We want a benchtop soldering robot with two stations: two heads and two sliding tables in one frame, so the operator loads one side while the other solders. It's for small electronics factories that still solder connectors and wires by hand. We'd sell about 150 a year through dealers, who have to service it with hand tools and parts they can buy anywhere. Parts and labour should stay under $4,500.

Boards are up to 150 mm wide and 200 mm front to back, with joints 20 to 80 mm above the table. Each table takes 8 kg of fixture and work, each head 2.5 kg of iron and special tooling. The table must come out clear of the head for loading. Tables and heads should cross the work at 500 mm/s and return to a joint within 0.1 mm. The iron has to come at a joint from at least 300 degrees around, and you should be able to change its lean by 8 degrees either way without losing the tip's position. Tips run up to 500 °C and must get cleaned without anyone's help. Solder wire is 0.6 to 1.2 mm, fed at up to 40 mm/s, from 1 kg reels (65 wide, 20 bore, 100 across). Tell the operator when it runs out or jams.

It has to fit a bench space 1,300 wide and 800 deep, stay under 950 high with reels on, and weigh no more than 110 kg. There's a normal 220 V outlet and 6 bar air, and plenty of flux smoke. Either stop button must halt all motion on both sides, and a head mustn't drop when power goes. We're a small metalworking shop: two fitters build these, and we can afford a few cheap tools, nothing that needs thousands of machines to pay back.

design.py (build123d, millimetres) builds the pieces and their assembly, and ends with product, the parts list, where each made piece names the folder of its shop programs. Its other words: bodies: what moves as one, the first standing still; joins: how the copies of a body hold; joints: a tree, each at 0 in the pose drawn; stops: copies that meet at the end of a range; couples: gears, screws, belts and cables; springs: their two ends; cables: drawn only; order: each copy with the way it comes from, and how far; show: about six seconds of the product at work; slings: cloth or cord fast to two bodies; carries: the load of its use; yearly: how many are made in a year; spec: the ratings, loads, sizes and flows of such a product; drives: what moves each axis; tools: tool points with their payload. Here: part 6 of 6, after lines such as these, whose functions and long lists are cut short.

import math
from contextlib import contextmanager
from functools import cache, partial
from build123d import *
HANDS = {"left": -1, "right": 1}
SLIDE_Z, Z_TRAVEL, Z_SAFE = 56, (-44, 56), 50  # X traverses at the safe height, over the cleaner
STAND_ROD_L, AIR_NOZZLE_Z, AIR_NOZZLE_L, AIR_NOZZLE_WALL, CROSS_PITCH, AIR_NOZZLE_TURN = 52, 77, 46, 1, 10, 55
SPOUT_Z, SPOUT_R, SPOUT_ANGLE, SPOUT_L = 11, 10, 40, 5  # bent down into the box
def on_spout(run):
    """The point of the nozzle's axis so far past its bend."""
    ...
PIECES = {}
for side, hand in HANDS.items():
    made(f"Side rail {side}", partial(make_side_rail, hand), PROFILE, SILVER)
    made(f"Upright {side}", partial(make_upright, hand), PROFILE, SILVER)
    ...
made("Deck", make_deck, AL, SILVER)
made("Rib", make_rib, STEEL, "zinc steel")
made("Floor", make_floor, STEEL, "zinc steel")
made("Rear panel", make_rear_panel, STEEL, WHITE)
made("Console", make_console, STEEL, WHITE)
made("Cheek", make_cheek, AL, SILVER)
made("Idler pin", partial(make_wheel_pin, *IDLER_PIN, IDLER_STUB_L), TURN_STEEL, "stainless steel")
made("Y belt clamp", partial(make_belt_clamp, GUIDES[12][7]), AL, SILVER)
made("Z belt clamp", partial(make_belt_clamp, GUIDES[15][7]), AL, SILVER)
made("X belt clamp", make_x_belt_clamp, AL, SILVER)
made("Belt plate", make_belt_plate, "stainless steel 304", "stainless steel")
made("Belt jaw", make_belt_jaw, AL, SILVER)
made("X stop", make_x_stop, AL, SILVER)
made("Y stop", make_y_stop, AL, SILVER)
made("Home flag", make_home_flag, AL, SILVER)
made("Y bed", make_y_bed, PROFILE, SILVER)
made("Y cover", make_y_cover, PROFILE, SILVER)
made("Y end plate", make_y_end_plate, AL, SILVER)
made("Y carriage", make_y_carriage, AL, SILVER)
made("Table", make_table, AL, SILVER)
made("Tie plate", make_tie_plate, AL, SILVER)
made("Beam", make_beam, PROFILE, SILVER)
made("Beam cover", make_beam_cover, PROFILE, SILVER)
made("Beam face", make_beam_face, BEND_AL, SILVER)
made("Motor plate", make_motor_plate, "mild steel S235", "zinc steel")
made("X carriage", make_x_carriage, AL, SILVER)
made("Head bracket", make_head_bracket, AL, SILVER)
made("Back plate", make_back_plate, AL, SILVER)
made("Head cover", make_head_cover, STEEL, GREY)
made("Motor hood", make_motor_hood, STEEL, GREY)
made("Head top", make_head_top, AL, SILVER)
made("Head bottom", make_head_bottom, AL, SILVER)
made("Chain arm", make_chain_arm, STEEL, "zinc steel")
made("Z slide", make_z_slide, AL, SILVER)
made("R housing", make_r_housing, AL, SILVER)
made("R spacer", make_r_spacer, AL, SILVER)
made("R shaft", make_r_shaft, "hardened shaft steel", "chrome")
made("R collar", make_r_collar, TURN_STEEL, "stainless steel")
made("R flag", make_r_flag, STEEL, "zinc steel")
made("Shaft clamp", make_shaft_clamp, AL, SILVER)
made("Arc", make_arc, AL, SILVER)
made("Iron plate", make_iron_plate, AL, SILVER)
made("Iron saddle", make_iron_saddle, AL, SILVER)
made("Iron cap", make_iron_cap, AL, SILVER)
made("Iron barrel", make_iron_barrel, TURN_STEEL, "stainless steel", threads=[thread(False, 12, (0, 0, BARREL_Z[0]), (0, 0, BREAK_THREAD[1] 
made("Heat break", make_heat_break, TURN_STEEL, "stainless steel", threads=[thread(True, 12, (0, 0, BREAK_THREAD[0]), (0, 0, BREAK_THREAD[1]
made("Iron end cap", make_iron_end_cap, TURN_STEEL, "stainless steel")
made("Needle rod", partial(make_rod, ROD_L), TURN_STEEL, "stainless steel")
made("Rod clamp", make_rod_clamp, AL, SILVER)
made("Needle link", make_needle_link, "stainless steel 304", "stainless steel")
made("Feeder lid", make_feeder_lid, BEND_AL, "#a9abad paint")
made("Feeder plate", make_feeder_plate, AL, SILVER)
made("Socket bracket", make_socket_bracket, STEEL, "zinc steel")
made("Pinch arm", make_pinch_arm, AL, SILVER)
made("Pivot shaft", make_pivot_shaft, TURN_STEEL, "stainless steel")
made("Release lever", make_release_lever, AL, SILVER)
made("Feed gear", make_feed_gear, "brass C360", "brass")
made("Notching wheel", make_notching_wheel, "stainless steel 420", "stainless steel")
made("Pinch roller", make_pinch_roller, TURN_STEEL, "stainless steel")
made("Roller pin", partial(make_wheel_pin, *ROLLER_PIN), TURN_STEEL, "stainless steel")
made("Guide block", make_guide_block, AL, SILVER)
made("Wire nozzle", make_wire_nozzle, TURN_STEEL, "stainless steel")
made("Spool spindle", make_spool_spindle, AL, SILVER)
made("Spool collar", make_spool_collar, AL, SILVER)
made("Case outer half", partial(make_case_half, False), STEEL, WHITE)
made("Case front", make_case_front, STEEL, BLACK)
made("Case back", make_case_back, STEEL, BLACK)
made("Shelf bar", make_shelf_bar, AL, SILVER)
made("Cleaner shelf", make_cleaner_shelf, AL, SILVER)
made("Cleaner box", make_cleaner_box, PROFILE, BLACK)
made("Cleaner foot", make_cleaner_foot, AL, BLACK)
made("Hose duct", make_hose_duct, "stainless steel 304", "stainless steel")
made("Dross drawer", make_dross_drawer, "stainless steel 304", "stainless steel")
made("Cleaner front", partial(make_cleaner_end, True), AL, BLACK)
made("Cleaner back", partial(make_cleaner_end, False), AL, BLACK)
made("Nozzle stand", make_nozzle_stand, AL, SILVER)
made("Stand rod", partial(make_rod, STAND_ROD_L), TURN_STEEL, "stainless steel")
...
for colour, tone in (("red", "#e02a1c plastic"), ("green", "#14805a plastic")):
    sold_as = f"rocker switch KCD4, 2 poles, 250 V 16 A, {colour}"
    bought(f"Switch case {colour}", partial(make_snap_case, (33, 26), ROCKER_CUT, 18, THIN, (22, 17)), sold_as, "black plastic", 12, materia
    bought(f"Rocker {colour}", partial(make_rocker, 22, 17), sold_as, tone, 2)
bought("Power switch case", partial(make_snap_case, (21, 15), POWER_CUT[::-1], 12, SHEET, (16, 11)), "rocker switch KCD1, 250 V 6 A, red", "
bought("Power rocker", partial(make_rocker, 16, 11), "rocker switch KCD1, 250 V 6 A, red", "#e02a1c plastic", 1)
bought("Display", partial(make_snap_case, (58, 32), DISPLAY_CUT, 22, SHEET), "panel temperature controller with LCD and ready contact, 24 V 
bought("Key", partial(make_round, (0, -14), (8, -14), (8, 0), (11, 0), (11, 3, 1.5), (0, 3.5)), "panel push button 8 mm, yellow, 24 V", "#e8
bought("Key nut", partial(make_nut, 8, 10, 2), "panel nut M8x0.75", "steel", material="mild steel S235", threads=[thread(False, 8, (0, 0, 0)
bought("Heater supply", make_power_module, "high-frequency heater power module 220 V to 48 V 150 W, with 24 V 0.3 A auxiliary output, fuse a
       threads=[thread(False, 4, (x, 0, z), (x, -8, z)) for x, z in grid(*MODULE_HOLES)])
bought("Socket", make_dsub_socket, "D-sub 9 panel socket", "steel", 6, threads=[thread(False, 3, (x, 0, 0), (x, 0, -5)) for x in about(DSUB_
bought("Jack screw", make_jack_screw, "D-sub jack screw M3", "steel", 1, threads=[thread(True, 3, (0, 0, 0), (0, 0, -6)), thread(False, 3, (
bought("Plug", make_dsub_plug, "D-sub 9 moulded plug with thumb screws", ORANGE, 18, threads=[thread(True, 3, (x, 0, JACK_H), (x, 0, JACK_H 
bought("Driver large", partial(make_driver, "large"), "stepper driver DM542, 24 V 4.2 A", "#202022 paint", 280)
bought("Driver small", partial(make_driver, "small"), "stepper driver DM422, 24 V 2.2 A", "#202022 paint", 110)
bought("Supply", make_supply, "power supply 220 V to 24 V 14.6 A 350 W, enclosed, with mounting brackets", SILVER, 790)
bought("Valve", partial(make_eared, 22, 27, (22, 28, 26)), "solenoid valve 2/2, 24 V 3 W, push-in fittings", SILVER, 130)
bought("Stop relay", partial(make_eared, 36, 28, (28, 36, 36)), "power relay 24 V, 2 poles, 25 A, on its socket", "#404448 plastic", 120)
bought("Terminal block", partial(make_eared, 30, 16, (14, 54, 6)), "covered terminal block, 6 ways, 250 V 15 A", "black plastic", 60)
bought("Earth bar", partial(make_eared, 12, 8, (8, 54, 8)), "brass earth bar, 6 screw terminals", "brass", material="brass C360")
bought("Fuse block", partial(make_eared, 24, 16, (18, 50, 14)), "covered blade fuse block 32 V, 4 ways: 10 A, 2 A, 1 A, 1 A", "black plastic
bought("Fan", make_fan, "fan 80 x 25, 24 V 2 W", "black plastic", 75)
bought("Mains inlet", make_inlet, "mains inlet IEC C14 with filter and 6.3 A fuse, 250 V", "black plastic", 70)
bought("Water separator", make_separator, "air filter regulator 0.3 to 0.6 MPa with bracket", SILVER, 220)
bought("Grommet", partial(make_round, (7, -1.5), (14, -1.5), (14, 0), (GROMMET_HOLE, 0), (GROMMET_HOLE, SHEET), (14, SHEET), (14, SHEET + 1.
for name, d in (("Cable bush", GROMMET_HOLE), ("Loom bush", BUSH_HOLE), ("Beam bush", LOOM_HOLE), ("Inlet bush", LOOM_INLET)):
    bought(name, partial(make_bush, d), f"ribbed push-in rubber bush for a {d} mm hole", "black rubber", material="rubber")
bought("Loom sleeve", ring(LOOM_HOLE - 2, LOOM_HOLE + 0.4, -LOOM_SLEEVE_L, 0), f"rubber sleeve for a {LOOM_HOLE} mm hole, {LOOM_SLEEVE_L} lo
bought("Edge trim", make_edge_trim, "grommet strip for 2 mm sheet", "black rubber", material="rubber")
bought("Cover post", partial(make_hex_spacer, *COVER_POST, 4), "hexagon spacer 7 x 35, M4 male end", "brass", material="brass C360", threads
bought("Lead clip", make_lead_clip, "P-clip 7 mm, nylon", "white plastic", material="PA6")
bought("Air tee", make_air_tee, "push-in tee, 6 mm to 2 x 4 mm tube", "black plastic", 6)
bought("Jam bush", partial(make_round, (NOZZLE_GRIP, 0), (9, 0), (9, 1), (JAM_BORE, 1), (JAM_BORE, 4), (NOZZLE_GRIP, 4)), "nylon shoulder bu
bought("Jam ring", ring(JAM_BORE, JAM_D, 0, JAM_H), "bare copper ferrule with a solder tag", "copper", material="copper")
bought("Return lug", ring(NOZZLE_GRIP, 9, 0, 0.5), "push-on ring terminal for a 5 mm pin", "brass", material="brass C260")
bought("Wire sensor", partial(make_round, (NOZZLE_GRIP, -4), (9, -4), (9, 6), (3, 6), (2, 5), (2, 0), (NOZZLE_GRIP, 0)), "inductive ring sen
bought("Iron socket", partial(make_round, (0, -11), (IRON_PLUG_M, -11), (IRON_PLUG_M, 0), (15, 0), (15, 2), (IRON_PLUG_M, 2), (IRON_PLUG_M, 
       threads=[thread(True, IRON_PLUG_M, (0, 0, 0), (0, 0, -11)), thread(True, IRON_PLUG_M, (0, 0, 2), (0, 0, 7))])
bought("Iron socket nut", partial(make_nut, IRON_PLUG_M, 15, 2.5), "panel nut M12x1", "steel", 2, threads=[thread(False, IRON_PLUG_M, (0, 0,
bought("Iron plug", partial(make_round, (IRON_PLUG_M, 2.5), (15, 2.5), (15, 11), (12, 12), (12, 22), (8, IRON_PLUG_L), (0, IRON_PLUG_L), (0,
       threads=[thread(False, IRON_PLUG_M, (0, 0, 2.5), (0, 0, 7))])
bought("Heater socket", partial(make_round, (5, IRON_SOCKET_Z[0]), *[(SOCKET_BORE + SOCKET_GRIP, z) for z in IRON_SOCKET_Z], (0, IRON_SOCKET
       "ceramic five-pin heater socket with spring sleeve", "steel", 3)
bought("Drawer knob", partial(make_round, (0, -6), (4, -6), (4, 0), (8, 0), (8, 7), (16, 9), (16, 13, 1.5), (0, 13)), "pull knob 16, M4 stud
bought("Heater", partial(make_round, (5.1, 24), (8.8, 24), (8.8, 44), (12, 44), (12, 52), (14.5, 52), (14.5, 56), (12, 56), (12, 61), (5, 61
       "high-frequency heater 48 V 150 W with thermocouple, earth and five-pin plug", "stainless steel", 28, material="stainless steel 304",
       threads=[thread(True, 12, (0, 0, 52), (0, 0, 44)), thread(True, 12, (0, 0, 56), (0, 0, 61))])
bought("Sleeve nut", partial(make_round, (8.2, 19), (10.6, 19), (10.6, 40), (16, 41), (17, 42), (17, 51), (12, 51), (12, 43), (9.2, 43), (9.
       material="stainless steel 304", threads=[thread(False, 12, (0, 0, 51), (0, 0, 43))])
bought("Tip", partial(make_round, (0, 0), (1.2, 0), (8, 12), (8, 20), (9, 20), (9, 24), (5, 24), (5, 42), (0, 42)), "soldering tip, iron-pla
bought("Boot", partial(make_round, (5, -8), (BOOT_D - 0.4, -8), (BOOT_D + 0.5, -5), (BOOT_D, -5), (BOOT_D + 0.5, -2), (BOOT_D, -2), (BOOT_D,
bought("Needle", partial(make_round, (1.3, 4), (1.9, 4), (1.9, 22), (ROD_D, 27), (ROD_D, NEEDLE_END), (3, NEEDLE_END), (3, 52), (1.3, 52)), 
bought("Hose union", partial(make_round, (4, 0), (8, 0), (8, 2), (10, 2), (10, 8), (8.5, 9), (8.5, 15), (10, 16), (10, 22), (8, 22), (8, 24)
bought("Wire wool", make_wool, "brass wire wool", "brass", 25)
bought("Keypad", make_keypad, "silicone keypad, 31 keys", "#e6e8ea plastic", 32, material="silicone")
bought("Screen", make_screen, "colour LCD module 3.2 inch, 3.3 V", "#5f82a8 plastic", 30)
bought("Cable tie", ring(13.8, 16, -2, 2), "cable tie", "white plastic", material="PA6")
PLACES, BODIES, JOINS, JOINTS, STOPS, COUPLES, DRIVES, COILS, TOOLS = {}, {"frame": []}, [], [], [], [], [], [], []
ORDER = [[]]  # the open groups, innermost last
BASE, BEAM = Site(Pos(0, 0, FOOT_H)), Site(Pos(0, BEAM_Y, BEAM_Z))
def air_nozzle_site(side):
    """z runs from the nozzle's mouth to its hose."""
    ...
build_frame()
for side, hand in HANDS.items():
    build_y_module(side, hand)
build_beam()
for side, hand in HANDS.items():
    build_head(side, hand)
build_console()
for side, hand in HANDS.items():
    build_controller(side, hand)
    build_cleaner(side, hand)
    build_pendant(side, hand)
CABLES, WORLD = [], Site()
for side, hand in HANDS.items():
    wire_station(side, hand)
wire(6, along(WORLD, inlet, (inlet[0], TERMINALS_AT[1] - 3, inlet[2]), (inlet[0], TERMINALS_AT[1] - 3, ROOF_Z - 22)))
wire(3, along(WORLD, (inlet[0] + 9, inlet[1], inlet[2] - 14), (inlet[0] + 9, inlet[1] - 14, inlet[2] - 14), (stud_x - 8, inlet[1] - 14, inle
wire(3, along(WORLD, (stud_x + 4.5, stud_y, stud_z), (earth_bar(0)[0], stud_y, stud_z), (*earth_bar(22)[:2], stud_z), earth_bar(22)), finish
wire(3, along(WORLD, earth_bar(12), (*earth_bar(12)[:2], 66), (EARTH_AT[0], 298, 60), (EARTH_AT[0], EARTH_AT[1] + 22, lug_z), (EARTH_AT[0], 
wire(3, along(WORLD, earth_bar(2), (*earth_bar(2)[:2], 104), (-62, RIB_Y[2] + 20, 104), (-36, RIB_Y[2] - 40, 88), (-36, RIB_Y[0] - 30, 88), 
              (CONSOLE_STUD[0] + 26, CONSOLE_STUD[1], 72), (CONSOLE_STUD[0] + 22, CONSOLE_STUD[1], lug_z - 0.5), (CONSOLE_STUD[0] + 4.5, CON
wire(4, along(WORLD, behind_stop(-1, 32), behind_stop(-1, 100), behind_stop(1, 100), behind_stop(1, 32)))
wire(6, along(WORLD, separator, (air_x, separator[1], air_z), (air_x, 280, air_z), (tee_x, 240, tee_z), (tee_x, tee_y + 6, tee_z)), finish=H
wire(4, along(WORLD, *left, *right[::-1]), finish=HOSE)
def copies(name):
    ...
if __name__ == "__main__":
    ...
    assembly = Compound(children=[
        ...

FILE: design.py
        *copies("Side rail right"),  # Side rail right
        *copies("Upright right"),  # Upright right
        *copies("Y bed"),  # Y bed
        *copies("Cable bush"),  # Cable bush
        *copies("Y rail"),  # Y rail
        *copies("Y block"),  # Y block
        *copies("Home sensor"),  # Home sensor
        *copies("Motor 57"),  # Motor 57
        *copies("Rotor 57"),  # Rotor 57
        *copies("Pulley"),  # Pulley
        *copies("Idler"),  # Idler
        *copies("Bearing 695 inner"),  # Bearing 695 inner
        *copies("Bearing 695 outer"),  # Bearing 695 outer
        *copies("Idler pin"),  # Idler pin
        *copies("Washer M3"),  # Washer M3
        *copies("Y belt"),  # Y belt
        *copies("Y belt clamp"),  # Y belt clamp
        *copies("Belt plate"),  # Belt plate
        *copies("Y carriage"),  # Y carriage
        *copies("Bumper"),  # Bumper
        *copies("Y stop"),  # Y stop
        *copies("Y end plate"),  # Y end plate
        *copies("Y cover"),  # Y cover
        *copies("Table"),  # Table
        *copies("Beam"),  # Beam
        *copies("Beam bush"),  # Beam bush
        *copies("Washer M4"),  # Washer M4
        *copies("Cover post"),  # Cover post
        *copies("Beam face"),  # Beam face
        *copies("X rail"),  # X rail
        *copies("X block"),  # X block
        *copies("X stop"),  # X stop
        *copies("X bumper"),  # X bumper
        *copies("Motor plate"),  # Motor plate
        *copies("X carriage"),  # X carriage
        *copies("X belt clamp"),  # X belt clamp
        *copies("Belt jaw"),  # Belt jaw
        *copies("Home flag"),  # Home flag
        *copies("Head bracket"),  # Head bracket
        *copies("X belt"),  # X belt
        *copies("Beam cover"),  # Beam cover
        *copies("Beam end left"),  # Beam end left
        *copies("Beam end right"),  # Beam end right
        *copies("Back plate"),  # Back plate
        *copies("Z rail"),  # Z rail
        *copies("Z block"),  # Z block
        *copies("Buffer"),  # Buffer
        *copies("Spring post"),  # Spring post
        *copies("Brake motor 57"),  # Brake motor 57
        *copies("Brake rotor 57"),  # Brake rotor 57
        *copies("Z belt"),  # Z belt
        *copies("Z belt clamp"),  # Z belt clamp
        *copies("Z slide"),  # Z slide
        *copies("R housing"),  # R housing
        *copies("R spacer"),  # R spacer
        *copies("Bearing 6902 inner"),  # Bearing 6902 inner
        *copies("Bearing 6902 outer"),  # Bearing 6902 outer
        *copies("R shaft"),  # R shaft
        *copies("Wave spring"),  # Wave spring
        *copies("R collar"),  # R collar
        *copies("R pulley"),  # R pulley
        *copies("Motor 42"),  # Motor 42
        *copies("Rotor 42"),  # Rotor 42
        *copies("R pinion"),  # R pinion
        *copies("R belt"),  # R belt
        *copies("R flag"),  # R flag
        *copies("Balance spring"),  # Balance spring
        *copies("Head bottom"),  # Head bottom
        *copies("Head top"),  # Head top
        *copies("Chain arm"),  # Chain arm
        *copies("Motor hood"),  # Motor hood
        *copies("Head cover"),  # Head cover
        *copies("Feeder frame left"),  # Feeder frame left
        *copies("Notching wheel"),  # Notching wheel
        *copies("Feed gear"),  # Feed gear
        *copies("Release lever"),  # Release lever
        *copies("Pinch arm"),  # Pinch arm
        *copies("Pivot shaft"),  # Pivot shaft
        *copies("Roller pin"),  # Roller pin
        *copies("Pinch roller"),  # Pinch roller
        *copies("Bearing 685 inner"),  # Bearing 685 inner
        *copies("Bearing 685 outer"),  # Bearing 685 outer
        *copies("Guide block"),  # Guide block
        *copies("Jam bush"),  # Jam bush
        *copies("Jam ring"),  # Jam ring
        *copies("Wire nozzle"),  # Wire nozzle
        *copies("Return lug"),  # Return lug
        *copies("Wire sensor"),  # Wire sensor
        *copies("Nut M3"),  # Nut M3
        *copies("Pinch spring"),  # Pinch spring
        *copies("Feeder lid"),  # Feeder lid
        *copies("Feeder plate"),  # Feeder plate
        *copies("Socket bracket"),  # Socket bracket
        *copies("Iron socket"),  # Iron socket
        *copies("Iron socket nut"),  # Iron socket nut
        *copies("Iron plug"),  # Iron plug
        *copies("Spool spindle"),  # Spool spindle
        *copies("Spool collar"),  # Spool collar
        *copies("Drag chain left"),  # Drag chain left
        *copies("Shaft clamp"),  # Shaft clamp
        *copies("Arc"),  # Arc
        *copies("Nut M4"),  # Nut M4
        *copies("Iron plate"),  # Iron plate
        *copies("Cushion rail"),  # Cushion rail
        *copies("Cushion block"),  # Cushion block
        *copies("Iron saddle"),  # Iron saddle
        *copies("Cushion spring"),  # Cushion spring
        *copies("Iron barrel"),  # Iron barrel
        *copies("Heater socket"),  # Heater socket
        *copies("Heat break"),  # Heat break
        *copies("Heater"),  # Heater
        *copies("Tip"),  # Tip
        *copies("Sleeve nut"),  # Sleeve nut
        *copies("Iron end cap"),  # Iron end cap
        *copies("Boot"),  # Boot
        *copies("Iron cap"),  # Iron cap
        *copies("Needle rod"),  # Needle rod
        *copies("Rod clamp"),  # Rod clamp
        *copies("Needle link"),  # Needle link
        *copies("Needle"),  # Needle
        *copies("Feeder frame right"),  # Feeder frame right
        *copies("Drag chain right"),  # Drag chain right
        *copies("Console"),  # Console
        *copies("Earth stud"),  # Earth stud
        *copies("Toothed washer"),  # Toothed washer
        *copies("Earth lug"),  # Earth lug
        *copies("Push button"),  # Push button
        *copies("Button nut"),  # Button nut
        *copies("Stop button"),  # Stop button
        *copies("Stop nut"),  # Stop nut
        *copies("Switch case green"),  # Switch case green
        *copies("Rocker green"),  # Rocker green
        *copies("Switch case red"),  # Switch case red
        *copies("Rocker red"),  # Rocker red
        *copies("Socket"),  # Socket
        *copies("Jack screw"),  # Jack screw
        *copies("Air tee"),  # Air tee
        *copies("Rear panel"),  # Rear panel
        *copies("Fan"),  # Fan
        *copies("Mains inlet"),  # Mains inlet
        *copies("Water separator"),  # Water separator
        *copies("Grommet"),  # Grommet
        *copies("Supply"),  # Supply
        *copies("Valve"),  # Valve
        *copies("Stop relay"),  # Stop relay
        *copies("Fuse block"),  # Fuse block
        *copies("Terminal block"),  # Terminal block
        *copies("Earth bar"),  # Earth bar
        *copies("Driver large"),  # Driver large
        *copies("Driver small"),  # Driver small
        *copies("Standoff"),  # Standoff
        *copies("Motion board"),  # Motion board
        *copies("Foot"),  # Foot
        *copies("Floor"),  # Floor
        *copies("Case inner half left"),  # Case inner half left
        *copies("Case outer half"),  # Case outer half
        *copies("Case back"),  # Case back
        *copies("Heater supply"),  # Heater supply
        *copies("Case front"),  # Case front
        *copies("Display"),  # Display
        *copies("Power switch case"),  # Power switch case
        *copies("Power rocker"),  # Power rocker
        *copies("Key"),  # Key
        *copies("Key nut"),  # Key nut
        *copies("Tie plate"),  # Tie plate
        *copies("Shelf bar"),  # Shelf bar
        *copies("Cleaner shelf"),  # Cleaner shelf
        *copies("Cleaner box"),  # Cleaner box
        *copies("Cleaner back"),  # Cleaner back
        *copies("Hose duct"),  # Hose duct
        *copies("Cleaner front"),  # Cleaner front
        *copies("Cleaner foot"),  # Cleaner foot
        *copies("Nozzle stand"),  # Nozzle stand
        *copies("Stand rod"),  # Stand rod
        *copies("Cross clamp"),  # Cross clamp
        *copies("Air nozzle"),  # Air nozzle
        *copies("Hose union"),  # Hose union
        *copies("Dross drawer"),  # Dross drawer
        *copies("Drawer knob"),  # Drawer knob
        *copies("Wire wool"),  # Wire wool
        *copies("Pendant top"),  # Pendant top
        *copies("Keypad"),  # Keypad
        *copies("Screen"),  # Screen
        *copies("Pendant board"),  # Pendant board
        *copies("Pendant bottom"),  # Pendant bottom
        *copies("Plug"),  # Plug
        *copies("Case inner half right"),  # Case inner half right
        *copies("Cable tie"),  # Cable tie
        *copies("Button screw M3x12"),  # Button screw M3x12
        *copies("Button screw M3x5"),  # Button screw M3x5
        *copies("Button screw M3x6"),  # Button screw M3x6
        *copies("Button screw M3x8"),  # Button screw M3x8
        *copies("Button screw M4x10"),  # Button screw M4x10
        *copies("Button screw M4x35"),  # Button screw M4x35
        *copies("Button screw M4x6"),  # Button screw M4x6
        *copies("Button screw M4x8"),  # Button screw M4x8
        *copies("Button screw M5x10"),  # Button screw M5x10
        *copies("Button screw M8x16"),  # Button screw M8x16
        *copies("Cap screw M3x10"),  # Cap screw M3x10
        *copies("Cap screw M3x12"),  # Cap screw M3x12
        *copies("Cap screw M3x16"),  # Cap screw M3x16
        *copies("Cap screw M3x25"),  # Cap screw M3x25
        *copies("Cap screw M3x30"),  # Cap screw M3x30
        *copies("Cap screw M3x6"),  # Cap screw M3x6
        *copies("Cap screw M3x8"),  # Cap screw M3x8
        *copies("Cap screw M4x10"),  # Cap screw M4x10
        *copies("Cap screw M4x12"),  # Cap screw M4x12
        *copies("Cap screw M4x16"),  # Cap screw M4x16
        *copies("Cap screw M4x20"),  # Cap screw M4x20
        *copies("Cap screw M4x40"),  # Cap screw M4x40
        *copies("Cap screw M4x8"),  # Cap screw M4x8
        *copies("Cap screw M5x16"),  # Cap screw M5x16
        *copies("Cap screw M5x20"),  # Cap screw M5x20
        *copies("Cap screw M5x25"),  # Cap screw M5x25
        *copies("Cap screw M5x45"),  # Cap screw M5x45
        *copies("Cap screw M8x20"),  # Cap screw M8x20
        *copies("Cap screw M8x30"),  # Cap screw M8x30
        *copies("Dowel 2x6"),  # Dowel 2x6
        *copies("Dowel 3x12"),  # Dowel 3x12
        *copies("Dowel 4x10"),  # Dowel 4x10
        *copies("Dowel 4x8"),  # Dowel 4x8
        *copies("Set screw M3x3"),  # Set screw M3x3
        *copies("Set screw M3x4"),  # Set screw M3x4
        *copies("Set screw M3x5"),  # Set screw M3x5
        *copies("Set screw M4x4"),  # Set screw M4x4
        *copies("Set screw M4x5"),  # Set screw M4x5
        *copies("Set screw M4x8"),  # Set screw M4x8
        *copies("Sunk screw M3x10"),  # Sunk screw M3x10
        *copies("Sunk screw M3x12"),  # Sunk screw M3x12
        *copies("Sunk screw M4x10"),  # Sunk screw M4x10
        *copies("Sunk screw M4x12"),  # Sunk screw M4x12
        *copies("Tapping screw 2.9x13"),  # Tapping screw 2.9x13
        *copies("Thumb screw M3x6"),  # Thumb screw M3x6
    ])

product = {
    "name": "Dual-head, dual-table benchtop soldering robot",
    "yearly": 150,
    "pieces": {name: PIECES[name][1] for name in PLACES},
    "bodies": BODIES,
    "joins": JOINS,
    "joints": JOINTS,
    "stops": STOPS,
    "couples": COUPLES,
    "springs": COILS,
    "slings": [[f"Drag chain {side}-1", "frame", f"{side} head"] for side in HANDS],
    "drives": DRIVES,
    "tools": TOOLS,
    "carries": [{"on": [f"Table-{k}"], "newtons": 80} for k in (1, 2)],
    "cables": CABLES,
    "order": ORDER[0],
    "show": [
        {"move": {"left Z": Z_SAFE, "right Z": Z_SAFE}, "seconds": 0.5},
        {"move": {"left X": -60, "right X": 120, "left Y": -110, "right Y": -170, "left R": 60, "right R": -60}, "seconds": 1.2},
        {"move": {"left Z": -42, "right Z": -42}, "seconds": 0.6},
        {"move": {"left feed": 180, "right feed": 180}, "seconds": 0.5},
        {"move": {"left Z": Z_SAFE, "right Z": Z_SAFE}, "seconds": 0.5},
        {"move": {"left X": 30, "right X": 200, "left Y": -40, "right Y": -110, "left R": -90, "right R": 90}, "seconds": 1},
        {"move": {"left Z": -42, "right Z": -42}, "seconds": 0.4},
        {"move": {"left feed": 360, "right feed": 360}, "seconds": 0.5},
        {"move": {"left Z": Z_SAFE, "right Z": Z_SAFE}, "seconds": 0.5},
        {"move": {"left X": -194, "right X": 272, "left Y": -220, "right Y": -280, "left R": 0, "right R": 0}, "seconds": 1},
        {"move": {"left Z": 12, "right Z": 12}, "seconds": 0.4},
    ],
    "spec": {"grams": 95000, "size": [None, None, 820], "volts": 220, "watts": 650, "hot": {f"{name}-{k}": degrees for name, degrees in (("Tip", 500), ("Heater", 250), ("Heater supply", 60)) for k in (1, 2)},
             "flows": [{"of": "air", "bar": 6, "in": nozzle.point((0, 0, AIR_NOZZLE_L + 12)), "out": nozzle.point(on_spout(SPOUT_L - 1)), "bore": 1.5} for _, nozzle in map(air_nozzle_site, HANDS)]},
}
